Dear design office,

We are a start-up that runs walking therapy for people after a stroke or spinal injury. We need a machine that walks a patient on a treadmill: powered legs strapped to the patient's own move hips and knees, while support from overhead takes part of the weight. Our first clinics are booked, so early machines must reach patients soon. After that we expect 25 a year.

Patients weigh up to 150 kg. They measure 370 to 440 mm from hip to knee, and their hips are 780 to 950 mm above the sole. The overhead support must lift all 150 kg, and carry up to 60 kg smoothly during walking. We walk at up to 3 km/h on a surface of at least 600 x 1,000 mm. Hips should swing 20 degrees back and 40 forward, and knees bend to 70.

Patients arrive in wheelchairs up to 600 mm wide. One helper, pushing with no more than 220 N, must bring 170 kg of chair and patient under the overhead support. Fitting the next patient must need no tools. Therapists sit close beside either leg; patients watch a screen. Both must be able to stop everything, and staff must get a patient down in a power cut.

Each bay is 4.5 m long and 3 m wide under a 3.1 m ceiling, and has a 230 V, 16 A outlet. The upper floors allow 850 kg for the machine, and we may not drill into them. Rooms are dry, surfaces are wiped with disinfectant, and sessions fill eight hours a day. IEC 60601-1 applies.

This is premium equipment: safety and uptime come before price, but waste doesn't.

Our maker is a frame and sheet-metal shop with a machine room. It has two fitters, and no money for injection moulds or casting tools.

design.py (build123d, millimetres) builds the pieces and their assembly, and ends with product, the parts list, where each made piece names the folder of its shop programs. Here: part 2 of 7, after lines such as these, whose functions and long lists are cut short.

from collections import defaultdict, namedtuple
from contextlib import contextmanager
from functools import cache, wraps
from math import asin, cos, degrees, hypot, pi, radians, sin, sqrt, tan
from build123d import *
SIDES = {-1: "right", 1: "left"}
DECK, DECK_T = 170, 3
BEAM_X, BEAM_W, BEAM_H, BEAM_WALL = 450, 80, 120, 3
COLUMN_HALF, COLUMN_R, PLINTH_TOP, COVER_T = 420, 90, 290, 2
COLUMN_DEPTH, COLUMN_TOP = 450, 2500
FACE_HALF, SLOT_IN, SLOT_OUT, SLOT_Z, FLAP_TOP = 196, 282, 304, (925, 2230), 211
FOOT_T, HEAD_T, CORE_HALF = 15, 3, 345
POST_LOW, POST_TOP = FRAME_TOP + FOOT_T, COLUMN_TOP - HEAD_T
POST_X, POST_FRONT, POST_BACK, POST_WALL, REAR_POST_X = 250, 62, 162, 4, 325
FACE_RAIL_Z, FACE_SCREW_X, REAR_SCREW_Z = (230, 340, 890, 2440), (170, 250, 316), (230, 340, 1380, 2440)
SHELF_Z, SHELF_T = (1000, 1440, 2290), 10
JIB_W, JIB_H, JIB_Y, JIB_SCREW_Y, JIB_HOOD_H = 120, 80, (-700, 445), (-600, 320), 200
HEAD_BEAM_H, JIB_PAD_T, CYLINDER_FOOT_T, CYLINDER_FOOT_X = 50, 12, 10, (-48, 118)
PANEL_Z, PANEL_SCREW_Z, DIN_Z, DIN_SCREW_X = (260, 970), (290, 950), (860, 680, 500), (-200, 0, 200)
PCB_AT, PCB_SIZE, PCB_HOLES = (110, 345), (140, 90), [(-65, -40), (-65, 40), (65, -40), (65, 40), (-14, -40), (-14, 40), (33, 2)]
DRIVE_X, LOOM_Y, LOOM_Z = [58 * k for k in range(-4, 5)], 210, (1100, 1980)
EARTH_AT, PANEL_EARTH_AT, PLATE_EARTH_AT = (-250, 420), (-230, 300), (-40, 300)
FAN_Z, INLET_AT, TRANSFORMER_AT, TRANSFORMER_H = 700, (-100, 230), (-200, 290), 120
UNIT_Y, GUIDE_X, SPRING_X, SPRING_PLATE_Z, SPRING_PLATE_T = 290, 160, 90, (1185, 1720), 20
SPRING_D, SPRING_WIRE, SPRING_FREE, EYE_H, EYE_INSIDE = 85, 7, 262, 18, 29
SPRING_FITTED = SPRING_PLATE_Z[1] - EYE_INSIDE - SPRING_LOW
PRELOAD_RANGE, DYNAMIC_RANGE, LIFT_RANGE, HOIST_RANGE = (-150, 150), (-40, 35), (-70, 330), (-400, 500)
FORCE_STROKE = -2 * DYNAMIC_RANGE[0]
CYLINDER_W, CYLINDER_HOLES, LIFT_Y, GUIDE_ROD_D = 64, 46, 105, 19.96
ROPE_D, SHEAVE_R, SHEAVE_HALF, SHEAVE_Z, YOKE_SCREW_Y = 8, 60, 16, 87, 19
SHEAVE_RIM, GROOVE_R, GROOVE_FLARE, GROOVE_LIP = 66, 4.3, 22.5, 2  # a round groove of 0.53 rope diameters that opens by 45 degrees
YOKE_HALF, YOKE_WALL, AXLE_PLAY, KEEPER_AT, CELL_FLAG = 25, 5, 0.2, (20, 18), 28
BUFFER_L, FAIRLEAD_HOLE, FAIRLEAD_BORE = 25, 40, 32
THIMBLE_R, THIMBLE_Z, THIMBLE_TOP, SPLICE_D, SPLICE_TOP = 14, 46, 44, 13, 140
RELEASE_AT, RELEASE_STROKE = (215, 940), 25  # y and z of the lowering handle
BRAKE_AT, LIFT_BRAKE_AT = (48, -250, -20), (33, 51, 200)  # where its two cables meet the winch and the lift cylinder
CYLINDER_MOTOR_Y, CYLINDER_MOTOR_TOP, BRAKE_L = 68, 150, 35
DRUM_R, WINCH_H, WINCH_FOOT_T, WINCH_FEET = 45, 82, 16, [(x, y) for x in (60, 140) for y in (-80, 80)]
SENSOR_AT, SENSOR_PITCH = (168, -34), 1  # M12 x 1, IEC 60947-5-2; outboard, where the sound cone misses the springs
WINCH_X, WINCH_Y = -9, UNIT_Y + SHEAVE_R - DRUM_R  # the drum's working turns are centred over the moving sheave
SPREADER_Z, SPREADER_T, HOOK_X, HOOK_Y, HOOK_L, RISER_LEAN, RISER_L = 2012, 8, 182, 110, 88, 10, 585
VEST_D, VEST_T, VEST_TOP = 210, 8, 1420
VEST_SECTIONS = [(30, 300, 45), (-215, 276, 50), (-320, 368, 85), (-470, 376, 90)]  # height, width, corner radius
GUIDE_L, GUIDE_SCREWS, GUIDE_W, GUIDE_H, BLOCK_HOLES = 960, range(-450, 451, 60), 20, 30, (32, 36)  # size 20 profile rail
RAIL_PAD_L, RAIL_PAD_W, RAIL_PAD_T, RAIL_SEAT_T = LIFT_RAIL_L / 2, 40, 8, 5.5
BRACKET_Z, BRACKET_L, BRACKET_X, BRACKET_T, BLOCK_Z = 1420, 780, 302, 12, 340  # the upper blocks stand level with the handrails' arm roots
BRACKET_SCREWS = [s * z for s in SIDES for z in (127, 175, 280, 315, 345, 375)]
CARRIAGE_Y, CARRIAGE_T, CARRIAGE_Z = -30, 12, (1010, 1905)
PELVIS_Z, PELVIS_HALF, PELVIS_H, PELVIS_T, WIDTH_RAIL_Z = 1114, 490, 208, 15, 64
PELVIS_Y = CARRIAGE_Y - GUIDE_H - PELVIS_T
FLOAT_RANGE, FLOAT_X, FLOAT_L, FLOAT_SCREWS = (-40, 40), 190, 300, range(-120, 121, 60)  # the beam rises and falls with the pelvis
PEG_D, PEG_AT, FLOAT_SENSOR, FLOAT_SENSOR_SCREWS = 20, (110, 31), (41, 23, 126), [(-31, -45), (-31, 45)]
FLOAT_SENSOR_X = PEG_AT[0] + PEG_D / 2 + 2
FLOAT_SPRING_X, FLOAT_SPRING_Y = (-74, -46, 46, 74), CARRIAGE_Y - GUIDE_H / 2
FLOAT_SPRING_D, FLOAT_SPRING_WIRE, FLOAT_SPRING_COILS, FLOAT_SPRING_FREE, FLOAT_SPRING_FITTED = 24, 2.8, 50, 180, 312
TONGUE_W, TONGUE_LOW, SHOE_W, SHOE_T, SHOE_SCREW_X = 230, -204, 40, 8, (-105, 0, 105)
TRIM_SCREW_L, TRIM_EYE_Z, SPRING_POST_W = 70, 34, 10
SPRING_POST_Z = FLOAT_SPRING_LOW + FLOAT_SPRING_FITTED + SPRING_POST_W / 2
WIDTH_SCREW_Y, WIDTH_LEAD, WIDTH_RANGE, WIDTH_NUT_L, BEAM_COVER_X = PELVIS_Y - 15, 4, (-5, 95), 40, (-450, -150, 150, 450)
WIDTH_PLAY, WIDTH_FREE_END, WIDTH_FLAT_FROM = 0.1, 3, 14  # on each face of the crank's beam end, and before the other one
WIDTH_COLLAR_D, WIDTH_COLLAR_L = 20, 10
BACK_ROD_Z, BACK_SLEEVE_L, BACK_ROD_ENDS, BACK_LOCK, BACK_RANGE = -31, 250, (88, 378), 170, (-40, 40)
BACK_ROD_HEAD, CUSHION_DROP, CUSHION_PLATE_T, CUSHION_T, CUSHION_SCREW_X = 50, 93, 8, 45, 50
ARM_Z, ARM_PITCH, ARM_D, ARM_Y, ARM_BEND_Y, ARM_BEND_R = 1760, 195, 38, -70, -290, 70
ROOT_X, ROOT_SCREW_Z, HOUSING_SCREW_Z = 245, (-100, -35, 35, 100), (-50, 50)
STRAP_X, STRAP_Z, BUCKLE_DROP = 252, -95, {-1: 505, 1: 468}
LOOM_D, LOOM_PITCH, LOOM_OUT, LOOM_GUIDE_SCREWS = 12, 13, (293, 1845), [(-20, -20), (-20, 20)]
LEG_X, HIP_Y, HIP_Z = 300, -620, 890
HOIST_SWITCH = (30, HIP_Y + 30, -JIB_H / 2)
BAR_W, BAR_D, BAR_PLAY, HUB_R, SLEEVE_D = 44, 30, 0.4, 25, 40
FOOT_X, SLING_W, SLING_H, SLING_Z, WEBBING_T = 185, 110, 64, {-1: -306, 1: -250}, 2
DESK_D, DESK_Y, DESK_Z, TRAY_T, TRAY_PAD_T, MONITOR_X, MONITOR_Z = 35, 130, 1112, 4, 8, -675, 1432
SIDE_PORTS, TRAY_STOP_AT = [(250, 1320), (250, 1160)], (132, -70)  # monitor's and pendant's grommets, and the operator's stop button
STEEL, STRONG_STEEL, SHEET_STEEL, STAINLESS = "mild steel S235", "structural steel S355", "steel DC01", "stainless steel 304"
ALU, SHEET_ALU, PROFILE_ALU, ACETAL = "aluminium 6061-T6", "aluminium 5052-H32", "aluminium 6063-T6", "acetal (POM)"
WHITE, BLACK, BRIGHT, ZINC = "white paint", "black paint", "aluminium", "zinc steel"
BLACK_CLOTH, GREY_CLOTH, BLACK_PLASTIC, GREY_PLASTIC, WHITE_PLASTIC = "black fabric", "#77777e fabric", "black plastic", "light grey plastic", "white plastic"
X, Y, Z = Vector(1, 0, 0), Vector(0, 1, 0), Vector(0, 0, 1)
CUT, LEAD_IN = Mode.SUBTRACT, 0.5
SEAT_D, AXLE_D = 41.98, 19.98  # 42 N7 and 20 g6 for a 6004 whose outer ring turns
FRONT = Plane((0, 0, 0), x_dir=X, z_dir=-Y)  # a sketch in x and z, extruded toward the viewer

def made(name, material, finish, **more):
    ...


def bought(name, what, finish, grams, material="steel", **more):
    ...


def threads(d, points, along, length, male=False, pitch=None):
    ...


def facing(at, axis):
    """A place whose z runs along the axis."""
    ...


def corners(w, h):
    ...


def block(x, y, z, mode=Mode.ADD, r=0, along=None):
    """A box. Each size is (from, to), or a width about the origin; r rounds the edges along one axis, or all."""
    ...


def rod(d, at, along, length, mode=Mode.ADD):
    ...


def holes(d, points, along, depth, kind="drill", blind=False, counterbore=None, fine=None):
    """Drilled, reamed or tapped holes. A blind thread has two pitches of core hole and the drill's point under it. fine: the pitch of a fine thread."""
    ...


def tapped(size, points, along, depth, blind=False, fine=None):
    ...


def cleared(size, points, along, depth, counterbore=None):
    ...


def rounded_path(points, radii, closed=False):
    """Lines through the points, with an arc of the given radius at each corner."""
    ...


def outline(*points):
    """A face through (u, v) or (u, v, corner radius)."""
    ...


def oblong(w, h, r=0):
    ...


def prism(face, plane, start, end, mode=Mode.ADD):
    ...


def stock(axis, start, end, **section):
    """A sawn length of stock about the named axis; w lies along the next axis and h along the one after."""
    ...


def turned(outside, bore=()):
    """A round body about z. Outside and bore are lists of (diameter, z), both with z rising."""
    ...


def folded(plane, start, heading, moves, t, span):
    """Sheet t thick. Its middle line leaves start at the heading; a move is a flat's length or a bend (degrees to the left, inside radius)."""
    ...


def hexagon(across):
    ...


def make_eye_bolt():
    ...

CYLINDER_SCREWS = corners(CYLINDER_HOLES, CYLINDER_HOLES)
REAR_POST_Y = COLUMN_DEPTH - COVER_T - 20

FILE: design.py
@made("Face rail", STEEL, WHITE)
def make_face_rail():
    with BuildPart() as p:
        stock("X", -328, 328, type="box", w=POST_FRONT - COVER_T, h=30, wall=3)
        tapped(4, [(s * x, -30, 0) for s in SIDES for x in FACE_SCREW_X], Y, 3)
    return p.part


@made("Shelf", STRONG_STEEL, WHITE)
def make_shelf():  # one blank serves the preload drive, the force drive and the winch
    with BuildPart() as p:
        block(2 * CORE_HALF, (POST_BACK - UNIT_Y, REAR_POST_Y - 20 - UNIT_Y), (0, SHELF_T))
        for s in SIDES:
            block((s * 195, s * 320), (-95, 85), (0, SHELF_T), CUT, 20, Axis.Z)
            block(64, (s * (SHEAVE_R - 10), s * (SHEAVE_R + 10)), (0, SHELF_T), CUT, 8, Axis.Z)
        holes(SPRING_D + 12, [(s * SPRING_X, 0, SHELF_T) for s in SIDES], -Z, SHELF_T)
        holes(30, [(0, 0, SHELF_T)], -Z, SHELF_T)
        holes(20, [(s * GUIDE_X, 0, SHELF_T) for s in SIDES], -Z, SHELF_T, "ream")  # in line through all three shelves, after welding
        cleared(6, [(x, y, SHELF_T) for x, y in CYLINDER_SCREWS], -Z, SHELF_T)
        cleared(8, [(WINCH_X + x, WINCH_Y - UNIT_Y + y, SHELF_T) for x, y in WINCH_FEET], -Z, SHELF_T)
        tapped(12, [(s * SENSOR_AT[0], SENSOR_AT[1], SHELF_T) for s in SIDES], -Z, SHELF_T, fine=SENSOR_PITCH)
    return p.part


def head_beam(half, depth):
    """Carries the jib across to a pair of posts."""
    with BuildPart() as p:
        stock("X", -half, half, type="box", w=depth, h=HEAD_BEAM_H, wall=3)
    return p.part


@made("Front head beam", STEEL, WHITE)
def make_front_head_beam():
    return head_beam(POST_X - 30, 80)


@made("Rear head beam", STEEL, WHITE)
def make_rear_head_beam():
    return head_beam(REAR_POST_X - 20, 40)


BUFFER_Z = SPRING_PLATE_Z[1] + SPRING_PLATE_T + 3 + DYNAMIC_RANGE[1]


@made("Pulley stop", STEEL, WHITE)
def make_pulley_stop():  # takes the patient's whole weight off the force drive while she is hoisted
    with BuildPart() as p:
        stock("Z", BUFFER_Z + BUFFER_L, SHELF_Z[2], type="tube", d=30, wall=3)
    return p.part


@bought("Pulley buffer", f"hollow polyurethane buffer 32 x {BUFFER_L} for a 20 rod, 90 Shore A", "black rubber", 15, "rubber")
def make_pulley_buffer():  # gives 1.5 mm under a hoisted patient
    with BuildPart() as p:
        turned([(32, 0), (32, BUFFER_L)], [(19.7, 0), (19.7, BUFFER_L - 1), (21, BUFFER_L)])
    return p.part


@made("Jib pad", STEEL, WHITE)
def make_jib_pad():  # under each fixed yoke
    with BuildPart() as p:
        stock("X", -50, 50, type="rect", w=60, h=JIB_PAD_T)
        tapped(8, [(0, s * YOKE_SCREW_Y, JIB_PAD_T / 2) for s in SIDES], -Z, JIB_PAD_T)
    return p.part


@made("Cylinder foot", STEEL, ZINC)
def make_cylinder_foot():  # lets the lift cylinder be unbolted from above
    with BuildPart() as p:
        block((-62, 132), 70, (0, CYLINDER_FOOT_T), r=8, along=Axis.Z)
        cleared(6, [(x, y, CYLINDER_FOOT_T) for x, y in CYLINDER_SCREWS], -Z, CYLINDER_FOOT_T)
        cleared(8, [(x, 0, CYLINDER_FOOT_T) for x in CYLINDER_FOOT_X], -Z, CYLINDER_FOOT_T)
    return p.part


@made("Head plate", STEEL, WHITE)
def make_head_plate():
    half, front, back = COLUMN_HALF - COVER_T - 1, COVER_T + 1, COLUMN_DEPTH - COVER_T
    with BuildPart() as p:
        prism(outline((-half, front, COLUMN_R), (half, front, COLUMN_R), (half, back, 32), (-half, back, 32)), Plane.XY, 0, HEAD_T)
        holes(24, [(0, UNIT_Y - SHEAVE_R, HEAD_T), (0, 380, HEAD_T), *[(s * GUIDE_X, UNIT_Y, HEAD_T) for s in SIDES]], -Z, HEAD_T)
    return p.part


@made("Jib", STEEL, WHITE, threads=threads(12, [HOIST_SWITCH], Z, 4, pitch=SENSOR_PITCH))
def make_jib():
    with BuildPart() as p:
        stock("Y", *JIB_Y, type="box", w=JIB_H, h=JIB_W, wall=4)
        for s in SIDES:
            holes(FAIRLEAD_HOLE, [(0, HIP_Y, s * JIB_H / 2)], Z * -s, 4)
            holes(24, [(0, y, s * JIB_H / 2) for y in (UNIT_Y - SHEAVE_R, 380)], Z * -s, 4)
            tapped(4, [(s * JIB_W / 2, y, 0) for y in JIB_SCREW_Y], X * -s, 4)
        tapped(12, [HOIST_SWITCH], Z, 4, fine=SENSOR_PITCH)
    return p.part


@made("Jib hood", SHEET_ALU, WHITE)
def make_jib_hood():
    with BuildPart() as p:
        folded(FRONT, ((JIB_W + COVER_T) / 2, 0), 90, [JIB_HOOD_H, (180, JIB_W / 2), JIB_HOOD_H], COVER_T, (-JIB_Y[1] - 1, 1 - JIB_Y[0]))
        for s in SIDES:
            cleared(4, [(s * JIB_W / 2, y, JIB_H / 2 - 1) for y in JIB_SCREW_Y], X * s, COVER_T)
    return p.part


@made("Jib hood end", SHEET_ALU, WHITE)
def make_jib_hood_end():
    with BuildPart() as p:
        block(JIB_W + 2 * COVER_T, COVER_T, (0, JIB_HOOD_H))
        rod(JIB_W + 2 * COVER_T, (0, -COVER_T / 2, JIB_HOOD_H), Y, COVER_T)
    return p.part


def corner_cover(low, top, front_screws, rear_screws, side=1):
    """Wraps a side of the column from the slot round to the back."""
    plane = Plane((0, 0, 0), x_dir=X * side, z_dir=Z * side)
    moves = [COLUMN_HALF - COLUMN_R - SLOT_OUT, (90, COLUMN_R - COVER_T), COLUMN_DEPTH - COLUMN_R - 30, (90, 30 - COVER_T), COLUMN_HALF - 30 - REAR_POST_X - 1]
    with BuildPart() as p:
        folded(plane, (SLOT_OUT, COVER_T / 2), 0, moves, COVER_T, sorted((side * low, side * top)))
        cleared(4, [(side * FACE_SCREW_X[2], 0, z) for z in front_screws], Y, COVER_T)
        cleared(4, [(side * (REAR_POST_X + 10), COLUMN_DEPTH, z) for z in rear_screws], -Y, COVER_T)
        if side < 0:
            holes(51, [(-COLUMN_HALF, DESK_Y, DESK_Z)], X, COVER_T)
            holes(22.5, [(-COLUMN_HALF, *at) for at in SIDE_PORTS], X, COVER_T)
            holes(16.5, [(-COLUMN_HALF, *RELEASE_AT)], X, COVER_T)
        elif low > 0:  # not in the plinth
            holes(22.5, [(COLUMN_HALF, *SIDE_PORTS[1])], -X, COVER_T)  # the left stop button's cable
    return p.part


@made("Right column cover", SHEET_ALU, WHITE)
def make_right_column_cover():
    return corner_cover(PLINTH_TOP + 2, COLUMN_TOP, FACE_RAIL_Z[1:], REAR_SCREW_Z[1:], -1)


@made("Left column cover", SHEET_ALU, WHITE)
def make_left_column_cover():
    return corner_cover(PLINTH_TOP + 2, COLUMN_TOP, FACE_RAIL_Z[1:], REAR_SCREW_Z[1:])


@made("Plinth cover", SHEET_ALU, WHITE)
def make_plinth_cover():
    half = PLINTH_TOP - REAR_SCREW_Z[0] - 0.5
    return corner_cover(-half, half, [0], [0])


@made("Face panel", SHEET_ALU, WHITE)
def make_face_panel():
    with BuildPart() as p:
        block(2 * FACE_HALF, (0, COVER_T), (DECK + 1, COLUMN_TOP), r=2, along=Axis.Y)
        cleared(4, [(s * FACE_SCREW_X[0], 0, z) for s in SIDES for z in FACE_PANEL_Z], Y, COVER_T)
    return p.part


FACE_PANEL_Z = FACE_RAIL_Z[:1] + FACE_RAIL_Z[2:]


@made("Slot cover", SHEET_ALU, WHITE)
def make_slot_cover():
    with BuildPart() as p:
        block(SLOT_OUT - FACE_HALF - 4, COVER_T, (FLAP_TOP + 1, COLUMN_TOP), r=2, along=Axis.Y)
        block((SLOT_IN - POST_X, 70), COVER_T, SLOT_Z, CUT, 5, Axis.Y)  # lift bracket and loom guide run here, and stop a finger's room short of each end
        cleared(4, [(0, -COVER_T / 2, z) for z in FACE_PANEL_Z], Y, COVER_T)
    return p.part


@made("Slot flap", "rubber", "black rubber")
def make_slot_flap():
    with BuildPart() as p:
        block(SLOT_OUT - FACE_HALF - 4, (-5, 0), (0, FLAP_TOP - DECK - 1), r=2, along=Axis.Y)
    return p.part


@made("Rear panel", SHEET_ALU, WHITE)
def make_rear_panel():
    with BuildPart() as p:
        with BuildSketch(FRONT):
            with Locations((0, (DECK + 1 + COLUMN_TOP) / 2)):
                RectangleRounded(2 * REAR_POST_X - 2, COLUMN_TOP - DECK - 1, 2)
            with Locations((-200, FAN_Z), (200, 420), (0, 2300)), GridLocations(0, 12, 1, 8):
                SlotOverall(90, 6, mode=CUT)
            with Locations(INLET_AT):
                RectangleRounded(61, 37, 2, mode=CUT)
        extrude(amount=COVER_T)
        cleared(6, [(PANEL_EARTH_AT[0], 0, PANEL_EARTH_AT[1])], -Y, COVER_T)
        cleared(4, [(s * (REAR_POST_X - 10), 0, z) for s in SIDES for z in REAR_SCREW_Z[1:]], -Y, COVER_T)
        cleared(4, [(-200 + x, 0, FAN_Z + z) for x, z in corners(105, 105)] + [(INLET_AT[0] + s * 45, 0, INLET_AT[1]) for s in SIDES], -Y, COVER_T)
    return p.part


# ---------------------------------------------------------------- Electrics

@made("Electrical panel", "galvanised steel DX51D", ZINC)
def make_electrical_panel():
    with BuildPart() as p:
        block(560, (0, 2), PANEL_Z, r=5, along=Axis.Y)
        cleared(6, [(PLATE_EARTH_AT[0], 2, PLATE_EARTH_AT[1])], -Y, 2)
        cleared(5, [(s * POST_X, 2, z) for s in SIDES for z in PANEL_SCREW_Z], -Y, 2)
        cleared(4, [(x, 2, z) for x in DIN_SCREW_X for z in DIN_Z], -Y, 2)
        cleared(3, [(PCB_AT[0] + x, 2, PCB_AT[1] - y) for x, y in PCB_HOLES], -Y, 2)
    return p.part


@bought("Top hat rail", "DIN rail EN 60715 35 x 7.5, 540 long", ZINC, 180)
def make_top_hat_rail():
    with BuildPart() as p:
        block(540, (0, 7.5), 27)
        block(540, (6.5, 7.5), 35)
        block(540, (1, 7.5), 25, CUT)
        cleared(4, [(x, 1, 0) for x in DIN_SCREW_X], -Y, 1)
    return p.part


def rail_device(w, h, depth):
    """A case that clips on the 35 mm rail, with a terminal step above and below."""
    with BuildPart() as p:
        block(w, (4, 7.5 + depth - 15), h)
        block(w, (4, 7.5 + depth), h - 30)
        block(w, (6.4, 7.5), 35, CUT)
        block(w, (4, 7.5), 33.8, CUT)
    return p.part


@bought("End bracket", "end bracket for the 35 mm rail, 5 wide", GREY_PLASTIC, 5, "PA6")
def make_end_bracket():
    return rail_device(5, 48, 25)


@bought("Servo drive", "servo drive 48 V, 20 A, 40 A peak, logic 24 V, EtherCAT, safe torque off, brake output, two encoder inputs, two limit inputs, analogue input 10 V, rail clip", "dark grey plastic", 450, "plastic")
def make_servo_drive():
    return rail_device(45, 130, 78)


@bought("Motor supply", "power supply 230 V to 48 V 20 A 960 W, rail clip", BRIGHT, 2400, "aluminium")
def make_motor_supply():
    return rail_device(110, 125, 150)


@bought("Control supply", "power supply 230 V to 24 V 10 A 240 W, rail clip", BRIGHT, 1000, "aluminium")
def make_control_supply():
    return rail_device(63, 125, 113)


@bought("Controller", "real-time computer 24 V 30 W, EtherCAT master, Ethernet, RS-485, 16 digital inputs, rail clip", GREY_PLASTIC, 900, "plastic")
def make_controller():
    return rail_device(140, 100, 78)


@bought("Safety relay", "two-channel safety relay 24 V 2 W, rail clip", "yellow plastic", 200, "plastic")
def make_safety_relay():
    return rail_device(23, 100, 110)


@bought("Contactor", "DC contactor 48 V 100 A, coil 24 V, rail clip", GREY_PLASTIC, 550, "plastic")
def make_contactor():
    return rail_device(45, 90, 90)


@bought("Circuit breaker", "two-pole circuit breaker 230 V C16, rail clip", GREY_PLASTIC, 240, "plastic")
def make_circuit_breaker():
    return rail_device(36, 90, 70)


@bought("Fuse block", "nine-way DC fuse block 58 V 100 A, blade fuses 2 x 10 A, 6 x 20 A and 25 A, rail clip", BLACK_PLASTIC, 300, "plastic")
def make_fuse_block():
    return rail_device(76, 90, 78)


@bought("Braking resistor", "brake chopper 48 V with resistor 200 W, rail clip", BRIGHT, 700, "aluminium")
def make_braking_resistor():
    return rail_device(70, 125, 110)


@bought("Transformer", "medical isolating transformer 230 V to 230 V, 3000 VA, potted toroid with inrush limiter and thermal fuse", BLACK, 22000)
def make_transformer():
    with BuildPart() as p:
        turned([(200, 0), (200, TRANSFORMER_H - 10), (180, TRANSFORMER_H)], [(11, 0), (11, 15), (50, 15), (50, TRANSFORMER_H)])
    return p.part


@bought("Mains inlet", "mains inlet IEC 60320 C20, 230 V 16 A, with two-pole switch, fuses and filter", BLACK_PLASTIC, 160, "plastic", threads=threads(4, [(s * 45, 0, 0) for s in SIDES], -Y, 8))
def make_mains_inlet():
    with BuildPart() as p:
        block(104, (-8, 0), 46, r=4, along=Axis.Y)
        block(60, (-45, 4), 36, r=2, along=Axis.Y)
        block((-26, 4), (-14, 4), 22, CUT)
        block((10, 24), (4, 8), 22)
        tapped(4, [(s * 45, 0, 0) for s in SIDES], -Y, 8)
    return p.part


@bought("Fan", "fan 120 x 25, 24 V 3 W", BLACK_PLASTIC, 160, "plastic", threads=threads(4, [(x, 0, z) for x, z in corners(105, 105)], -Y, 25))
def make_fan():
    with BuildPart() as p:
        block(120, (-25, 0), 120, r=6, along=Axis.Y)
        rod(114, (0, 0, 0), -Y, 25, CUT)
        rod(44, (0, -2, 0), -Y, 23)
        block(116, (-25, -22), 6)
        block(6, (-25, -22), 116)
        tapped(4, [(x, 0, z) for x, z in corners(105, 105)], -Y, 25)
    return p.part


@bought("Panel stop button", "emergency stop mushroom button 22 mm, two NC contacts 24 V, snap-in", "red plastic", 45, "plastic")
def make_panel_stop_button():
    with BuildPart() as p:
        turned([(21, -40), (21, -11), (23.3, -TRAY_T), (22.3, -TRAY_T), (22.3, 0), (30, 0), (30, 8), (18, 10), (18, 18), (40, 18), (40, 25), (28, 31)], [(19, -40), (19, 0), (0, 0), (0, 31)])
    return p.part


def grommet(hole, wall):
    with BuildPart() as p:
        turned([(hole - 0.5, -wall - 3), (hole + 2.5, -wall), (hole, -wall), (hole, 0), (hole + 5.5, 0), (hole + 3.5, 3)], [(16, -wall - 3), (16, 3)])
    return p.part


@bought("Grommet", "rubber grommet for a 22.5 hole, bore 16", "light grey rubber", 3, "rubber")
def make_grommet():
    return grommet(22.5, COVER_T)


@bought("Frame grommet", "rubber grommet for a 24 hole, bore 16", "black rubber", 4, "rubber")
def make_frame_grommet():
    return grommet(24, BEAM_WALL)


@bought("Deck grommet", "rubber grommet for a 24 hole in 3 mm", "light grey rubber", 4, "rubber")
def make_deck_grommet():
    return grommet(24, DECK_T)


@bought("Loom clamp", "cable clamp block for 2 x 12 mm, M5 fixing", BLACK_PLASTIC, 35, "PP")
def make_loom_clamp():
    x, y = DRIVE_X[-1] - POST_X, LOOM_Y + LOOM_PITCH - POST_BACK
    with BuildPart() as p:
        prism(outline((10, 0), (10, 6), (x + 10, 6), (x + 10, y + 10, 9), (x - 10, y + 10, 9), (x - 10, 0)), Plane.XY, -12, 12)
        holes(LOOM_D, [(x, y, 12), (x, y - LOOM_PITCH, 12)], -Z, 24)
        cleared(5, [(0, 6, 0)], -Y, 6)
    return p.part


@bought("Earth lug", "crimp ring terminal M6, 2.5 mm2, for the earth wire", "tin", 2, "copper")
def make_earth_lug():
    with BuildPart() as p:
        turned([(12, 0), (12, 0.8)], [(6.4, 0), (6.4, 0.8)])
        block((4, 18), 5, (0, 0.8))
        rod(5, (10, 0, 2.8), X, 8)
    return p.part


@bought("Lock washer", "serrated lock washer DIN 6798 A 6.4", ZINC, 0.5)
def make_lock_washer():
    with BuildPart() as p:
        turned([(11, 0), (11, 0.7)], [(6.4, 0), (6.4, 0.7)])
    return p.part


def barrel_sensor(thread):
    with BuildPart() as p:
        turned([(11, -thread), (12, 0.5 - thread), (12, 22), (8, 26)])
        prism(hexagon(17), Plane.XY, 0, 4)
    return p.part


@bought("Range sensor", "ultrasonic range sensor M12x1 with lock nut, 24 V, range 400", "stainless steel", 25, threads=threads(12, [(0, 0, 0)], -Z, 12, male=True, pitch=SENSOR_PITCH))
def make_range_sensor():
    return barrel_sensor(12)


@bought("Hoist switch", "optical proximity switch M12x1 with lock nut, 24 V, range 100, set to 60", "stainless steel", 25, threads=threads(12, [(0, 0, 0)], -Z, 16, male=True, pitch=SENSOR_PITCH))
def make_hoist_switch():
    return barrel_sensor(16)


@made("Interface board", "FR4", "green plastic")
def make_interface_board():
    with BuildPart() as p:
        block(*PCB_SIZE, (0, 1.6))
        holes(3.2, [(x, y, 1.6) for x, y in PCB_HOLES], -Z, 1.6)
    return p.part


def spacer(d, across, length):
    with BuildPart() as p:
        prism(hexagon(across), Plane.XY, 0, length)
        rod(d, (0, 0, 0), -Z, 2 * d)
        tapped(d, [(0, 0, length)], -Z, 2 * d + 1)
    return p.part


def spacer_threads(d, length):
    return threads(d, [(0, 0, 0)], -Z, 2 * d, male=True) + threads(d, [(0, 0, length)], -Z, 2 * d + 1)


@bought("Board spacer", "hexagon spacer M3 x 10, male and female", "brass", 2, "brass", threads=spacer_threads(3, 10))
def make_board_spacer():
    return spacer(3, 5.5, 10)


@bought("Cover spacer", "hexagon spacer M4 x 15, male and female", ZINC, 6, threads=spacer_threads(4, 15))
def make_cover_spacer():
    return spacer(4, 8, 15)


@bought("Hood spacer", "hexagon spacer M4 x 25, male and female", ZINC, 10, threads=spacer_threads(4, 25))
def make_hood_spacer():
    return spacer(4, 8, 25)


# ---------------------------------------------------------------- Lift and weight support

def cylinder_case(length, stroke, brakes=0, release=None):
    """An electric cylinder standing on z = 0, with its motor folded alongside and the brakes on top of that. release: where a Bowden cable enters."""
    with BuildPart() as p:
        block(CYLINDER_W, CYLINDER_W, (0, length), r=6, along=Axis.Z)
        block(CYLINDER_W, (0, 100), (0, 34), r=6, along=Axis.Z)
        block(60, (CYLINDER_MOTOR_Y - 30, CYLINDER_MOTOR_Y + 30), (34, CYLINDER_MOTOR_TOP), r=8, along=Axis.Z)
        if brakes:
            rod(58, (0, CYLINDER_MOTOR_Y, CYLINDER_MOTOR_TOP), Z, brakes * BRAKE_L)
        if release:
            x, y, z = release
            block((10, x + 8), (y - 9, y + 9), (z - 40, z), r=4, along=Axis.Z)
        rod(40.1, (0, 0, length - 25), -Z, stroke + 30, CUT)
        rod(25.1, (0, 0, length), -Z, 25, CUT)
        tapped(6, [(x, y, 0) for x, y in CYLINDER_SCREWS], Z, 16)
        tapped(6, [(x, y, length) for x, y in CYLINDER_SCREWS], -Z, 16)
    return p.part


def cylinder_rod(out, travel):
    """The rod, from its end at z = 0 down to the nut's piston; as drawn it stands out of the case by out."""
    neck = out + 25 + travel[1]
    with BuildPart() as p:
        turned([(40, -neck - 30), (40, -neck), (25, -neck), (25, 0)])
        tapped(10, [(0, 0, 0)], -Z, 25)
    return p.part


def case_threads(length):
    return threads(6, [(x, y, 0) for x, y in CYLINDER_SCREWS], Z, 16) + threads(6, [(x, y, length) for x, y in CYLINDER_SCREWS], -Z, 16)


LIFT_LOW = POST_LOW + CYLINDER_FOOT_T
LIFT_CASE, PRELOAD_CASE, FORCE_CASE = 690, 430, 200

LIFT_YOKE_Z = BRACKET_Z - BRACKET_L / 2
ROD_THREAD = threads(10, [(0, 0, 0)], -Z, 25)
LIFT_DRIVE = ("linear actuator with servo motor 48 V 200 W, 0.64 Nm, 4 kN, stroke 400, gear 12:1, back-drivable ball screw of lead 10, encoder, "
              "spring-applied brake 24 V with Bowden cable release, centrifugal lowering brake 4000 rpm")
PRELOAD_DRIVE = "linear actuator with servo motor 48 V 200 W, 0.64 Nm, 2 kN, stroke 300, self-locking lead screw, encoder"
# The force drive's brake closes within 30 ms of a stop or a power cut, in which a patient sinks 4 mm. 150 kg put 2.8 kN on it at the least preload.
FORCE_DRIVE = "linear actuator with servo motor 48 V 400 W, 1.5 kN peak, stroke 80, ball screw, encoder, spring-applied brake 24 V that holds 5 kN"


@bought("Lift cylinder", LIFT_DRIVE, BRIGHT, 6700, "aluminium", threads=case_threads(LIFT_CASE))
def make_lift_cylinder():
    return cylinder_case(LIFT_CASE, LIFT_RANGE[1] - LIFT_RANGE[0], brakes=2, release=LIFT_BRAKE_AT)


@bought("Lift rod", LIFT_DRIVE, "chrome", 1500, threads=ROD_THREAD)
def make_lift_rod():
    return cylinder_rod(LIFT_YOKE_Z - LIFT_LOW - LIFT_CASE, LIFT_RANGE)


@bought("Preload cylinder", PRELOAD_DRIVE, BRIGHT, 4200, "aluminium", threads=case_threads(PRELOAD_CASE))
def make_preload_cylinder():
    return cylinder_case(PRELOAD_CASE, PRELOAD_RANGE[1] - PRELOAD_RANGE[0])


@bought("Preload rod", PRELOAD_DRIVE, "chrome", 1100, threads=ROD_THREAD)
def make_preload_rod():
    return cylinder_rod(SPRING_PLATE_Z[0] - SHELF_Z[0], PRELOAD_RANGE)


@bought("Force cylinder", FORCE_DRIVE, BRIGHT, 3900, "aluminium", threads=case_threads(FORCE_CASE))
def make_force_cylinder():
    return cylinder_case(FORCE_CASE, FORCE_STROKE, brakes=1)


@bought("Force rod", FORCE_DRIVE, "chrome", 550, threads=ROD_THREAD)
def make_force_rod():
    return cylinder_rod(SPRING_PLATE_Z[1] - SHELF_Z[1] - SHELF_T - FORCE_CASE, (-FORCE_STROKE / 2, FORCE_STROKE / 2))


@bought("Guide rod", "hardened and ground shaft 20 f7 x 1300", "chrome", 3200)
def make_guide_rod():
    length = SHELF_Z[2] + SHELF_T - SHELF_Z[0]
    with BuildPart() as p:
        turned([(18, 0), (GUIDE_ROD_D, 1), (GUIDE_ROD_D, length - 1), (18, length)])
    return p.part


@bought("Set collar", "set collar DIN 705 A 20", ZINC, 50, threads=threads(6, [(0, 16, 7)], -Y, 6))
def make_set_collar():
    with BuildPart() as p:
        turned([(32, 0), (32, 14)], [(20.04, 0), (20.04, 14)])
        tapped(6, [(0, 16, 7)], -Y, 8)
    return p.part


@bought("Guide bush", "sintered bronze flanged bush 20 x 26 x 30", "bronze", 50, "bronze")
def make_guide_bush():
    with BuildPart() as p:
        turned([(25, -27), (26.05, -26), (26.05, 0), (32, 0), (32, 3)], [(20.08, -27), (20.08, 3)])
    return p.part


@made("Spring plate", ALU, BRIGHT)
def make_spring_plate():
    with BuildPart() as p:
        block(2 * GUIDE_X + 50, 90, (0, SPRING_PLATE_T), r=15, along=Axis.Z)
        holes(26, [(s * GUIDE_X, 0, SPRING_PLATE_T) for s in SIDES], -Z, SPRING_PLATE_T, "ream")
        cleared(10, [(0, 0, SPRING_PLATE_T)], -Z, SPRING_PLATE_T)
        tapped(8, [(s * x, s * y, SPRING_PLATE_T) for s in SIDES for x, y in ((SPRING_X, 0), (0, YOKE_SCREW_Y))], -Z, SPRING_PLATE_T)
    return p.part


@made("Unloading spring", "spring steel", "steel")
def make_unloading_spring():  # 2 N/mm, hooked in an eye bolt at each end
    with BuildPart() as p:
        turned([(SPRING_D, 0), (SPRING_D, SPRING_FITTED)], [(SPRING_D - 2 * SPRING_WIRE, 0), (SPRING_D - 2 * SPRING_WIRE, SPRING_FITTED)])
    return p.part


@made("Sheave yoke", STEEL, ZINC)
def make_sheave_yoke():  # its top wall keeps a rope that runs over the sheave in the groove, and two cross screws one that runs under it
    with BuildPart() as p:
        stock("Y", -30, 30, type="box", w=160, h=2 * YOKE_HALF, wall=YOKE_WALL)
        cleared(8, [(0, s * YOKE_SCREW_Y, -80) for s in SIDES], Z, YOKE_WALL)
        holes(17, [(0, 0, -80)], Z, YOKE_WALL)
        holes(14, [(0, s * YOKE_SCREW_Y, 80) for s in SIDES], -Z, YOKE_WALL)
        holes(20, [(YOKE_HALF, 0, SHEAVE_Z - 80)], -X, 2 * YOKE_HALF, "ream")  # in line through both cheeks: 15 MPa under the moving sheave's axle
        tapped(5, [(YOKE_HALF, 0, SHEAVE_Z - 80 - CELL_FLAG)], -X, YOKE_WALL)
        for s in SIDES:
            cleared(6, [(s * YOKE_HALF, end * KEEPER_AT[0], KEEPER_AT[1] - 80) for end in SIDES], X * -s, YOKE_WALL)
    return p.part


BEARING_W, GROOVE_CENTRE = 12, SHEAVE_R - ROPE_D / 2 + GROOVE_R
SPACER_L = YOKE_HALF - YOKE_WALL - BEARING_W - AXLE_PLAY / 2


@made("Sheave", ALU, BRIGHT)
def make_sheave():  # on two 6004, which bear 10 kN; half a rope's thickness from the yoke on each side
    apex = GROOVE_CENTRE - GROOVE_R / sin(radians(GROOVE_FLARE))
    flank = [(SHEAVE_RIM, (SHEAVE_RIM - apex) * tan(radians(GROOVE_FLARE)), GROOVE_LIP), (SHEAVE_RIM, SHEAVE_HALF, 0), (SHEAVE_RIM + 1, SHEAVE_HALF, 0)]
    with BuildPart() as p:
        turned([(2 * SHEAVE_RIM, -SHEAVE_HALF), (2 * SHEAVE_RIM, SHEAVE_HALF)],
               [(36, -SHEAVE_HALF), (36, -BEARING_W), (SEAT_D, -BEARING_W), (SEAT_D, SHEAVE_HALF - 1), (44, SHEAVE_HALF)])
        revolve(FRONT * outline((apex, 0, GROOVE_R), *flank, *[(x, -z, r) for x, z, r in flank[::-1]]), Axis.Z, mode=CUT)
    return p.part


# An axle lies in both cheeks of its yoke. Its end washer stands clear of the cheek, so that nothing clamps it.
AXLE_END = -YOKE_HALF - AXLE_PLAY
SHEAVE_PIN = [(19, AXLE_END), (AXLE_D, AXLE_END + LEAD_IN), (AXLE_D, YOKE_HALF), (26, YOKE_HALF)]


@made("Sheave pin", "steel C45", "blackened steel")
def make_sheave_pin():
    with BuildPart() as p:
        turned([*SHEAVE_PIN, (26, YOKE_HALF + 3.5), (25, YOKE_HALF + 4)])
        tapped(6, [(0, 0, AXLE_END)], Z, 16, blind=True)
    return p.part


@made("Sheave spacer", ALU, BRIGHT)
def make_sheave_spacer():  # centres the sheave, and carries none of its load
    with BuildPart() as p:
        turned([(26, 0), (26, SPACER_L)], [(20.2, 0), (20.2, SPACER_L)])
    return p.part


# Emergency lowering needs no power and no tool: while the red handle is pulled, it lifts the brakes of winch and lift together.
# A patient of 30 kg or more turns the winch back, and the carriage's own 150 kg the lift. The two centrifugal brakes are set to 55 mm/s
# within 5%: over the 330 mm from the lift's top, rope and carriage part by 33 mm at most, which the pelvis float takes up.
# So she hangs in the harness until her soles are on the running belt, and pelvis belt and cuffs never carry her.
WINCH_DRIVE = ("geared servo motor 48 V 400 W, 1.27 Nm, encoder, back-drivable helical bevel gearbox 120:1, 210 Nm, "
               "spring-applied brake 24 V with Bowden cable release, centrifugal lowering brake 1400 rpm")
RELEASE_PULL = "twin-cable Bowden pull control with T-handle and M16 panel bush, stroke 25, spring return"
WINCH_THREADS = [(x, y, -WINCH_H) for x, y in WINCH_FEET]


@bought("Winch gearmotor", WINCH_DRIVE, "grey paint", 10500, "aluminium", threads=threads(8, WINCH_THREADS, Z, WINCH_FOOT_T))
def make_winch_gearmotor():
    x, y, z = BRAKE_AT
    with BuildPart() as p:
        block((50, 150), 184, (-WINCH_H, WINCH_FOOT_T - WINCH_H), r=8, along=Axis.Z)
        block((50, 145), (-70, 62), (-WINCH_H, 58), r=16, along=Axis.X)
        rod(84, (98, -70, z), -Y, 150)
        rod(80, (98, -220, z), -Y, 45)
        block((x, 70), (y - 10, y + 25), (z - 9, z + 9), r=4, along=Axis.X)  # case of the release lever
        rod(25.1, (50, 0, 0), X, 80, CUT)
        tapped(8, WINCH_THREADS, Z, WINCH_FOOT_T)
    return p.part


@bought("Winch shaft", WINCH_DRIVE, "steel", 900, threads=threads(6, [(0, 0, -33.5)], Z, 16))
def make_winch_shaft():  # key 8 x 7, DIN 6885
    with BuildPart() as p:
        turned([(25, -33.5), (25, 34), (32, 34), (32, 49.5), (25, 49.5), (25, 130)])
        block((0, 15.5), 8, (-28, 28))
        tapped(6, [(0, 0, -33.5)], Z, 16)
    return p.part


# The rope leaves the drum within 13 mm of the moving sheave's plane, and 520 mm or more above its axle: 1.4 degrees of fleet.
@made("Winch drum", ALU, BRIGHT)
def make_winch_drum():  # 3.2 turns for 900 mm of hoist, and 2.25 that stay on
    core = 2 * DRUM_R - ROPE_D
    with BuildPart() as p:
        turned([(116, -34), (116, -26), (core, -26), (core, 26), (116, 26), (116, 34)], [(25.02, -34), (25.02, 33), (27, 34)])
        block((0, 15.8), 8, 70, CUT)
        holes(8.5, [(0, DRUM_R + 2, -34)], Z, 8)  # the rope's end is knotted behind the flange
    return p.part


@bought("Release bush", RELEASE_PULL, ZINC, 45, threads=threads(16, [(0, 0, 0)], -Z, 16, male=True))
def make_release_bush():
    floor = -RELEASE_STROKE - 20
    with BuildPart() as p:
        turned([(13, floor - 12), (13, -16), (16, -16), (16, 0), (24, 0), (24, 4)], [(0, floor - 12), (0, floor), (10.1, floor), (10.1, -10), (8.1, -10), (8.1, 4)])
    return p.part


@bought("Release handle", RELEASE_PULL, "red plastic", 45, "plastic")
def make_release_handle():
    floor = -RELEASE_STROKE - 20
    with BuildPart() as p:
        turned([(10, floor), (10, floor + 10), (8, floor + 10), (8, 8), (14, 8), (14, 30)])
        block(70, 18, (26, 42), r=6)
    return p.part


@bought("Rope load cell", "load measuring pin 20 mm, 5 kN, with amplifier 24 V, output 0 to 10 V", "stainless steel", 220, threads=threads(6, [(0, 0, AXLE_END)], Z, 16))
def make_rope_load_cell():  # the front sheave's axle: it measures along the bisector of the two runs, 1.41 times the rope's force
    with BuildPart() as p:
        turned([*SHEAVE_PIN, (26, 26), (30, 26), (30, 46)])
        block((0, CELL_FLAG + 9), 18, (26, 29), r=4, along=Axis.Z)
        holes(8.7, [(CELL_FLAG, 0, 29)], -Z, 3)  # clocked on a screw's head
        tapped(6, [(0, 0, AXLE_END)], Z, 16)
    return p.part


@bought("Fairlead", f"snap-in nylon fairlead bush for a {FAIRLEAD_HOLE} hole in 4 mm, bore {FAIRLEAD_BORE}", BLACK_PLASTIC, 12, "PA6")
def make_fairlead():  # the rope's splice and the thimble's throat pass through it
    hole, bore = FAIRLEAD_HOLE, FAIRLEAD_BORE
    with BuildPart() as p:
        turned([(hole + 6, -8), (hole + 10, -4), (hole + 10, 0), (hole, 0), (hole, 4), (hole + 1, 4), (hole - 1, 9)], [(bore, -8), (bore, -3), (hole - 3, 0), (hole - 3, 9)])
        fillet(p.edges().group_by(Axis.Z)[0].sort_by(SortBy.RADIUS)[0], 4)
    return p.part


@bought("Rope thimble", "closed stainless thimble for 8 mm fibre rope", "stainless steel", 25, "stainless steel")
def make_rope_thimble():
    side = [(4.5, 0, THIMBLE_TOP - 6), (THIMBLE_R, 0, 6), (THIMBLE_R, 0, -THIMBLE_R)]
    loop = rounded_path(side + [(-x, y, z) for x, y, z in side[::-1]], [0, 30, THIMBLE_R - 0.5, THIMBLE_R - 0.5, 30, 0])
    with BuildPart() as p:
        with BuildSketch(Plane(loop @ 0, z_dir=loop % 0)):
            Circle(ROPE_D / 2)
        sweep(path=loop)
        turned([(22, THIMBLE_TOP - 10), (SPLICE_D, THIMBLE_TOP)])
    return p.part


# ---------------------------------------------------------------- Spreader and harness

def spreader_outline(w, d, waist):
    half = [(w / 2, -d / 2, 16), (w / 2 - waist, 0, 300), (w / 2, d / 2, 16), (0, d / 2 - waist, 600)]
    return outline(*half, *[(-x, -y, r) for x, y, r in half])


@made("Spreader", STRONG_STEEL, WHITE)
def make_spreader():
    with BuildPart() as p:
        prism(spreader_outline(2 * HOOK_X + 36, 2 * HOOK_Y + 36, 18), Plane.XY, 0, SPREADER_T)
        tapped(8, [(x, y, SPREADER_T) for x, y in corners(2 * HOOK_X, 2 * HOOK_Y)], -Z, SPREADER_T)
        tapped(10, [(0, 0, SPREADER_T)], -Z, SPREADER_T)
    return p.part


@made("Spreader pad", "foam", "black foam")
def make_spreader_pad():
    with BuildPart() as p:
        prism(spreader_outline(2 * HOOK_X + 36, 2 * HOOK_Y + 36, 18), Plane.XY, -10, 0)
        for x, y in corners(2 * HOOK_X, 2 * HOOK_Y):
            block((x - 24, x + 24), (y - 24, y + 24), 30, CUT, 8, Axis.Z)
        holes(20, [(0, 0, 0)], -Z, 10)
    return p.part


HOOK_HANG = Pos(0, 0, -EYE_H - 12) * Rot(0, RISER_LEAN, 0)


@bought("Riser hook", "eye bolt M8 with captive snap link for 40 mm webbing, 8 kN", "stainless steel", 85, threads=threads(8, [(0, 0, 0)], Z, 13, male=True))
def make_riser_hook():
    loop = HOOK_HANG * rounded_path([(-14, 0, 4), (14, 0, 4), (29, 0, -HOOK_L), (-29, 0, -HOOK_L)], [8, 8, 6, 6], closed=True)
    with BuildPart() as p:
        with BuildSketch(Plane(loop @ 0, z_dir=loop % 0)):
            Circle(3)
        sweep(path=loop)
        add(make_eye_bolt(), rotation=(180, 0, 0))
    return p.part


HARNESS = "patient harness of fabric and webbing, size M, with four risers, groin pads and buckles, 150 kg"


@bought("Riser", HARNESS, BLACK_CLOTH, 60, "fabric")
def make_riser():  # sewn back on itself round the hook's bar
    with BuildPart() as p:
        with BuildSketch(Plane.YZ):
            Circle(3 + WEBBING_T)
            add(outline((-5, 0), (-5, -RISER_L), (-3, -RISER_L), (-3, -240), (-1, -240), (-1, -20), (2, 0)))
            Circle(3, mode=CUT)
        extrude(amount=19, both=True)
        block(46, (-9, 3), (-262, -228), r=3, along=Axis.Y)  # length adjuster
    return p.part


@bought("Harness", HARNESS, BLACK_CLOTH, 1400, "fabric")
def make_harness():
    half = [(22, -55, 12), (82, 28, 45), (140, -70), (200, -70), (200, -330), (140, -425, 60), (50, -455), (50, -415), (112, -330, 120), (112, -225), (24, -235, 30)]
    with BuildPart() as p:
        for inset, mode in ((0, Mode.ADD), (VEST_T, CUT)):
            loft([Pos(0, 0, z) * oblong(w - 2 * inset, VEST_D - 2 * inset, r - inset) for z, w, r in VEST_SECTIONS], ruled=True, mode=mode)
        prism(outline(*half, (0, -200), *[(-x, *rest) for x, *rest in half[::-1]]), FRONT, -VEST_D, VEST_D, Mode.INTERSECT)
        front = -VEST_D / 2
        for s in SIDES:  # groin straps, from the waist to the crotch
            loop = outline((-108, 0), (-108, -275, 95), (108, -275, 95), (108, 0), (101, 0), (101, -268, 88), (-101, -268, 88), (-101, 0))
            prism(loop, Plane((s * 66, 0, -205), x_dir=Y, z_dir=X.rotate(Axis.Y, s * 7)), -20, 20)
            block((s * 38, s * 86), (front - 14, front), (-268, -204), r=6, along=Axis.Y)
            prism(oblong(38, 58, 6), Plane(facing((s * 145, front + 16, -300), (-Y).rotate(Axis.Z, s * 37))), -7, 14)  # buckle of the hip pad
        prism(outline((42, -260), (82, -260), (128, -540), (88, -540)), FRONT, 11 - front, 11 + WEBBING_T - front)  # tail of the left groin strap
        for z in (-80, -158):  # chest belts with their buckles and pull tabs
            block(88, (front - 2, front + 2), (z - 19, z + 19))
            block(66, (front - 12, front), (z - 22, z + 22), r=6, along=Axis.Y)
            for s in SIDES:
                block((s * 94, s * 124), (front - 5, front + 12), (z - 21, z + 21), r=3, along=Axis.Y)
    return p.part


# ---------------------------------------------------------------- Carriage and pelvis beam

BRACKET_SCREW_X = BRACKET_X - BRACKET_T / 2
BLOCK_SEAT_X, BLOCK_SEAT_Z, BLOCK_SEAT_D = (BRACKET_X - POST_X - 25, BRACKET_X - POST_X + 25), (BLOCK_Z - 42, BRACKET_L / 2), 0.5
LIFT_RAIL_Y = POST_FRONT - RAIL_SEAT_T
BRACKET_BACK = LIFT_RAIL_Y - GUIDE_H + BLOCK_SEAT_D
WIDTH_STOPS = (LEG_X + WIDTH_RANGE[0] - WIDTH_NUT_L / 2 - 5, LEG_X + WIDTH_RANGE[1] + WIDTH_NUT_L / 2 + 5)
END_SCREW_Z = (-85, 85)
FLOAT_BLOCK_SCREWS = [(a + x, b + z) for a, b in corners(2 * FLOAT_X, 2 * WIDTH_RAIL_Z) for x, z in corners(*BLOCK_HOLES)]
BACK_SLEEVE_SCREWS, BACK_ROD_SCREW_X, BACK_SLOT = corners(54, 22), 12, tuple(BACK_LOCK + v for v in BACK_RANGE)


# A bracket runs up behind each arm root. 150 kg on the handrails put 750 Nm a side into it: 120 MPa, and 2.3 kN in the top one of the four screws there.
@made("Lift bracket", STEEL, WHITE)
def make_lift_bracket():  # the four blocks' seats are ground in one plane after welding
    reach = BRACKET_BACK - CARRIAGE_Y - CARRIAGE_T
    with BuildPart() as p:
        stock("Z", -BRACKET_L / 2, BRACKET_L / 2, type="angle", w=120, h=reach, wall=BRACKET_T)
        for s in SIDES:
            block(BLOCK_SEAT_X, (0, BLOCK_SEAT_D), tuple(s * z for z in BLOCK_SEAT_Z), CUT)
        cleared(5, [(BRACKET_X - POST_X + x, 0, s * BLOCK_Z + z) for s in SIDES for x, z in corners(*BLOCK_HOLES)], Y, BRACKET_T)
        tapped(6, [(BRACKET_T / 2, reach, z) for z in BRACKET_SCREWS], -Y, 16, blind=True)
    return p.part


@made("Lift yoke", STEEL, WHITE)
def make_lift_yoke():
    with BuildPart() as p:
        stock("X", -212, 212, type="box", w=100, h=60, wall=4)
        cleared(10, [(0, LIFT_Y - BRACKET_BACK - 50, -30)], Z, 4)
        holes(20, [(0, LIFT_Y - BRACKET_BACK - 50, 30)], -Z, 4)
    return p.part


@made("Carriage plate", ALU, WHITE)
def make_carriage_plate():
    loom_x, loom_z = LOOM_OUT
    with BuildPart() as p:
        block(2 * SLOT_OUT + 4, (0, CARRIAGE_T), CARRIAGE_Z, r=8, along=Axis.Y)
        for s in SIDES:
            block((s * (FLOAT_X - 40), s * (FLOAT_X + 15)), (0, CARRIAGE_T), (PELVIS_Z - FLOAT_L / 2 - 4, PELVIS_Z), r=8, along=Axis.Y)  # tongue under a float rail
            block((s * (loom_x - 12), s * 320), 30, (loom_z - 34, loom_z + 26), CUT, 6, Axis.Y)  # way for the leg's cables
        with BuildSketch(FRONT), Locations([(s * PEG_AT[0], PELVIS_Z + PEG_AT[1]) for s in SIDES]):  # the float's end stops
            SlotOverall(FLOAT_RANGE[1] - FLOAT_RANGE[0] + PEG_D, PEG_D + 2, rotation=90)
        extrude(amount=-CARRIAGE_T, mode=CUT)
        cleared(6, [(s * BRACKET_SCREW_X, 0, BRACKET_Z + z) for s in SIDES for z in BRACKET_SCREWS], Y, CARRIAGE_T)
        cleared(8, [(s * ROOT_X, 0, ARM_Z + z) for s in SIDES for z in ROOT_SCREW_Z], Y, CARRIAGE_T)
        tapped(6, [(x, 0, SPRING_POST_Z) for x in FLOAT_SPRING_X], Y, CARRIAGE_T)
        tapped(4, [(x - FLOAT_SENSOR_X, 0, PELVIS_Z + PEG_AT[1] + z) for x, z in FLOAT_SENSOR_SCREWS], Y, CARRIAGE_T)
        tapped(5, [(s * FLOAT_X, 0, PELVIS_Z + z) for s in SIDES for z in FLOAT_SCREWS], Y, CARRIAGE_T)
        tapped(4, [(s * (loom_x + x), 0, loom_z + z) for s in SIDES for x, z in LOOM_GUIDE_SCREWS], Y, CARRIAGE_T)
    return p.part


@made("Loom guide", "PA12", BLACK_PLASTIC)
def make_loom_guide():  # carries the leg's cables through the column's slot, clear of its edges
    with BuildPart() as p:
        block(18, (0, 30), 60, r=6, along=Axis.Y)
        block((-28, 0), (0, 6), 60, r=6, along=Axis.Y)
        block(14, (0, 30), 50, CUT, 4, Axis.Y)
        cleared(4, [(x, 6, z) for x, z in LOOM_GUIDE_SCREWS], -Y, 6)
    return p.part


# Four springs of 1.3 N/mm bear the 690 N of beam and legs, so that the patient feels none of it, and swing with them at 83 steps a minute.
# A step works the wire between 450 and 570 MPa, which it bears for good.
@made("Float spring", "spring steel", "steel")
def make_float_spring():  # hooked in a post above and a trim screw below
    bore = FLOAT_SPRING_D - 2 * FLOAT_SPRING_WIRE
    with BuildPart() as p:
        turned([(FLOAT_SPRING_D, 0), (FLOAT_SPRING_D, FLOAT_SPRING_FITTED)], [(bore, 0), (bore, FLOAT_SPRING_FITTED)])
    return p.part


@bought("Spring post", "hexagon post for tension springs M6 x 20, with cross hole", ZINC, 15, threads=threads(6, [(0, 0, 0)], -Z, 11, male=True))
def make_spring_post():
    with BuildPart() as p:
        prism(hexagon(SPRING_POST_W), Plane.XY, 0, 20)
        turned([(5, -11), (6, -10.5), (6, 0)])
        rod(4, (-SPRING_POST_W, 0, CARRIAGE_Y - FLOAT_SPRING_Y), X, 2 * SPRING_POST_W, CUT)
    return p.part


@bought("Trim screw", f"eye bolt DIN 444 LB M6 x {TRIM_SCREW_L}", ZINC, 18, threads=threads(6, [(0, 0, -10)], -Z, TRIM_SCREW_L - 10, male=True))
def make_trim_screw():  # the four trim the balance by 95 N each way
    with BuildPart() as p:
        turned([(5, -TRIM_SCREW_L), (6, 0.5 - TRIM_SCREW_L), (6, 0)])
        rod(14, (-3.5, 0, 0), X, 7)
        rod(6, (-3.5, 0, 0), X, 7, CUT)
    return p.part


@made("Spring shoe", STEEL, ZINC)
def make_spring_shoe():  # the springs come out below it while the beam rests on its pegs
    with BuildPart() as p:
        stock("X", -TONGUE_W / 2, TONGUE_W / 2, type="rect", w=SHOE_W, h=SHOE_T)
        for row, y in ((SHOE_SCREW_X, PELVIS_T / 2), (FLOAT_SPRING_X, FLOAT_SPRING_Y - PELVIS_Y)):
            cleared(6, [(x, y - SHOE_W / 2, SHOE_T / 2) for x in row], -Z, SHOE_T)
    return p.part


# It reads the right float peg. Its limit outputs stop the lift 10 mm short of either end of the float, whether the patient holds the beam
# or a leg of any length has met the running belt; by then the springs press with 160 N. The winch stops with the lift.
@bought("Float sensor", "inductive position sensor, range 104, 24 V, output 0 to 10 V and two NC limit outputs", BLACK_PLASTIC, 150, "plastic")
def make_float_sensor():
    w, t, length = FLOAT_SENSOR
    with BuildPart() as p:
        block((-w, 0), (-t, 0), length, r=3, along=Axis.Y)
        cleared(4, [(x, -t, z) for x, z in FLOAT_SENSOR_SCREWS], Y, t)
    return p.part


@made("Float peg", STEEL, ZINC)
def make_float_peg():
    with BuildPart() as p:
        stock("Z", 0, GUIDE_H + CARRIAGE_T, type="round", d=PEG_D)
        tapped(8, [(0, 0, 0)], Z, 18, blind=True)
    return p.part


@made("Pelvis beam", ALU, BRIGHT)
def make_pelvis_beam():
    with BuildPart() as p:
        block(2 * PELVIS_HALF, (0, PELVIS_T), PELVIS_H)
        block(TONGUE_W, (0, PELVIS_T), (TONGUE_LOW, 0))  # before the float springs
        for s in SIDES:  # a spanner reaches the trim screws' lock nuts here
            block((s * 25, s * 95), (0, PELVIS_T), (TONGUE_LOW - 22, TONGUE_LOW + 22), CUT, 8, Axis.Y)
        tapped(6, [(x, PELVIS_T / 2, TONGUE_LOW) for x in SHOE_SCREW_X], Z, 16, blind=True)
        tapped(5, [(x, 0, s * WIDTH_RAIL_Z) for s in SIDES for x in GUIDE_SCREWS], Y, PELVIS_T)
        cleared(5, [(x, 0, z) for x, z in FLOAT_BLOCK_SCREWS], Y, PELVIS_T)
        cleared(6, [(x, 0, BACK_ROD_Z + z) for x, z in BACK_SLEEVE_SCREWS], Y, PELVIS_T)
        cleared(8, [(s * PEG_AT[0], 0, PEG_AT[1]) for s in SIDES], Y, PELVIS_T)
        tapped(6, [(s * x, 0, 0) for s in SIDES for x in WIDTH_STOPS], Y, PELVIS_T)
        tapped(5, [(s * STRAP_X, 0, STRAP_Z) for s in SIDES], Y, PELVIS_T)
        tapped(4, [(x, PELVIS_T / 2, PELVIS_H / 2) for x in BEAM_COVER_X], -Z, 10, blind=True)
        for s in SIDES:
            tapped(6, [(s * PELVIS_HALF, PELVIS_T / 2, z) for z in END_SCREW_Z], X * -s, 16, blind=True)
    return p.part


@made("Beam cover", SHEET_ALU, WHITE)
def make_beam_cover():
    with BuildPart() as p:
        block(2 * PELVIS_HALF, (1 - GUIDE_H, PELVIS_T), (0, COVER_T), r=3, along=Axis.Z)
        cleared(4, [(x, PELVIS_T / 2, COVER_T) for x in BEAM_COVER_X], -Z, COVER_T)
    return p.part


@made("Beam end", ALU, WHITE)
def make_beam_end():
    with BuildPart() as p:
        block(12, (-35, PELVIS_T + 3), PELVIS_H, r=5, along=Axis.X)
        cleared(6, [(6, PELVIS_T / 2, z) for z in END_SCREW_Z], -X, 12)
        holes(12, [(6, WIDTH_SCREW_Y - PELVIS_Y, 0)], -X, 12, "ream")
    return p.part


WIDTH_SET = "lead screw Tr16x4, right and left hand, ends machined, with two bronze block nuts"


@bought("Width screw", WIDTH_SET, "blackened steel", 1350)
def make_width_screw():  # located in the crank's beam end alone, between shoulder and collar; its other journal floats
    free, located = WIDTH_FREE_END - PELVIS_HALF, PELVIS_HALF - WIDTH_PLAY
    with BuildPart() as p:
        turned([(10, -PELVIS_HALF - 12), (10, free), (16, free), (16, located), (10, located), (10, PELVIS_HALF + 55)])
        block(10, (4, 6), (PELVIS_HALF + WIDTH_FLAT_FROM, PELVIS_HALF + 55), CUT)  # flat for the set screws of collar and crank
    return p.part


WIDTH_COLLAR_SCREW = [(0, WIDTH_COLLAR_D / 2, WIDTH_COLLAR_L / 2)]


@bought("Width collar", "set collar DIN 705 A 10", "blackened steel", 18, threads=threads(5, WIDTH_COLLAR_SCREW, -Y, 5))
def make_width_collar():
    with BuildPart() as p:
        turned([(WIDTH_COLLAR_D, 0), (WIDTH_COLLAR_D, WIDTH_COLLAR_L)], [(10.04 + 2 * LEAD_IN, 0), (10.04, LEAD_IN), (10.04, WIDTH_COLLAR_L)])
        tapped(5, WIDTH_COLLAR_SCREW, -Y, 7)
    return p.part


@bought("Width nut", WIDTH_SET, "bronze", 330, "bronze", threads=threads(5, [(0, -15, s * 15) for s in SIDES], Y, 14))
def make_width_nut():
    with BuildPart() as p:
        block(WIDTH_NUT_L, (-15, 13), 42)
        rod(16.1, (-WIDTH_NUT_L / 2, 0, 0), X, WIDTH_NUT_L, CUT)
        tapped(5, [(0, -15, s * 15) for s in SIDES], Y, 14)
    return p.part


@bought("Width crank", "handwheel 80 with revolving handle, bore 10", BLACK_PLASTIC, 190, "plastic", threads=threads(6, [(0, 14, 9)], -Y, 9))
def make_width_crank():
    with BuildPart() as p:
        turned([(28, 0), (28, 18), (66, 20), (80, 34), (80, 52), (74, 56)], [(10.04, 0), (10.04, 30), (0, 30), (0, 56)])
        add(Solid.make_cone(7, 10, 50, Plane((30, 0, 54))))
        tapped(6, [(0, 14, 9)], -Y, 11)
    return p.part


@made("Back sleeve", PROFILE_ALU, BRIGHT)
def make_back_sleeve():  # the legs' extrusion
    with BuildPart() as p:
        sleeve_stock((0, BACK_SLEEVE_L))
        lock_slot(BACK_SLOT)
        tapped(6, [(x, y, 0) for x, y in BACK_SLEEVE_SCREWS], Z, 18, blind=True)
    return p.part


@made("Back rod", ALU, BRIGHT)
def make_back_rod():  # sets the patient's hip joints on the robot's hip axis
    with BuildPart() as p:
        block(BAR_W - BAR_PLAY, BAR_D - BAR_PLAY, BACK_ROD_ENDS)
        wedge_flanks(BACK_ROD_ENDS[0], BACK_ROD_ENDS[1] - BACK_ROD_HEAD)
        tapped(8, [(BAR_HALF, 0, BACK_LOCK)], -X, 2 * BAR_HALF)
        tapped(6, [(s * BACK_ROD_SCREW_X, 0, BACK_ROD_ENDS[1]) for s in SIDES], -Z, 20, blind=True)
    return p.part


@made("Cushion plate", ALU, BRIGHT)
def make_cushion_plate():
    half = [(BAR_W / 2, BAR_D / 2, 6), (CUSHION_SCREW_X + 25, -CUSHION_DROP - 15, 10)]
    with BuildPart() as p:
        prism(outline(*half, *[(-x, y, r) for x, y, r in half[::-1]]), Plane.XY, 0, CUSHION_PLATE_T)
        cleared(6, [(s * x, y, CUSHION_PLATE_T) for s in SIDES for x, y in ((BACK_ROD_SCREW_X, 0), (CUSHION_SCREW_X, -CUSHION_DROP))], -Z, CUSHION_PLATE_T)
    return p.part


PELVIS_SUPPORT = "pelvis support: integral foam cushion 240 x 130 with two M6 inserts, and padded belt with buckle"
CUSHION_INSERTS = [(s * CUSHION_SCREW_X, 0, 0) for s in SIDES]


@bought("Back cushion", PELVIS_SUPPORT, BLACK_PLASTIC, 450, "plastic", threads=threads(6, CUSHION_INSERTS, Z, 14))
def make_back_cushion():
    with BuildPart() as p:
        block(240, 130, (0, CUSHION_T), r=18)
        tapped(6, CUSHION_INSERTS, Z, 14)
    return p.part


@bought("Pelvis belt", PELVIS_SUPPORT, BLACK_CLOTH, 220, "fabric")
def make_pelvis_belt():  # buckled over the harness, it holds the pelvis to the cushion and takes the hip drives' reaction
    _, w, r = VEST_SECTIONS[-1]
    with BuildPart() as p:
        for more, mode in ((9, Mode.ADD), (5, CUT)):
            prism(oblong(w + 2 * more, VEST_D + 2 * more, r + more), Plane.XY, -25, 25, mode)
        block(60, (-VEST_D / 2 - 18, -VEST_D / 2 - 6), 56, r=6, along=Axis.Y)
    return p.part


# ---------------------------------------------------------------- Handrails

ARM_START = ROOT_X + 30
ROOT_DEPTH = 80


@made("Arm root", STEEL, WHITE)
def make_arm_root():
    with BuildPart() as p:
        stock("Z", -122, 122, type="box", w=60, h=ROOT_DEPTH, wall=8)
        tapped(8, [(0, ROOT_DEPTH / 2, z) for z in ROOT_SCREW_Z], -Y, 8)
        tapped(4, [(0, -ROOT_DEPTH / 2, z) for z in HOUSING_SCREW_Z], Y, 8)
    return p.part
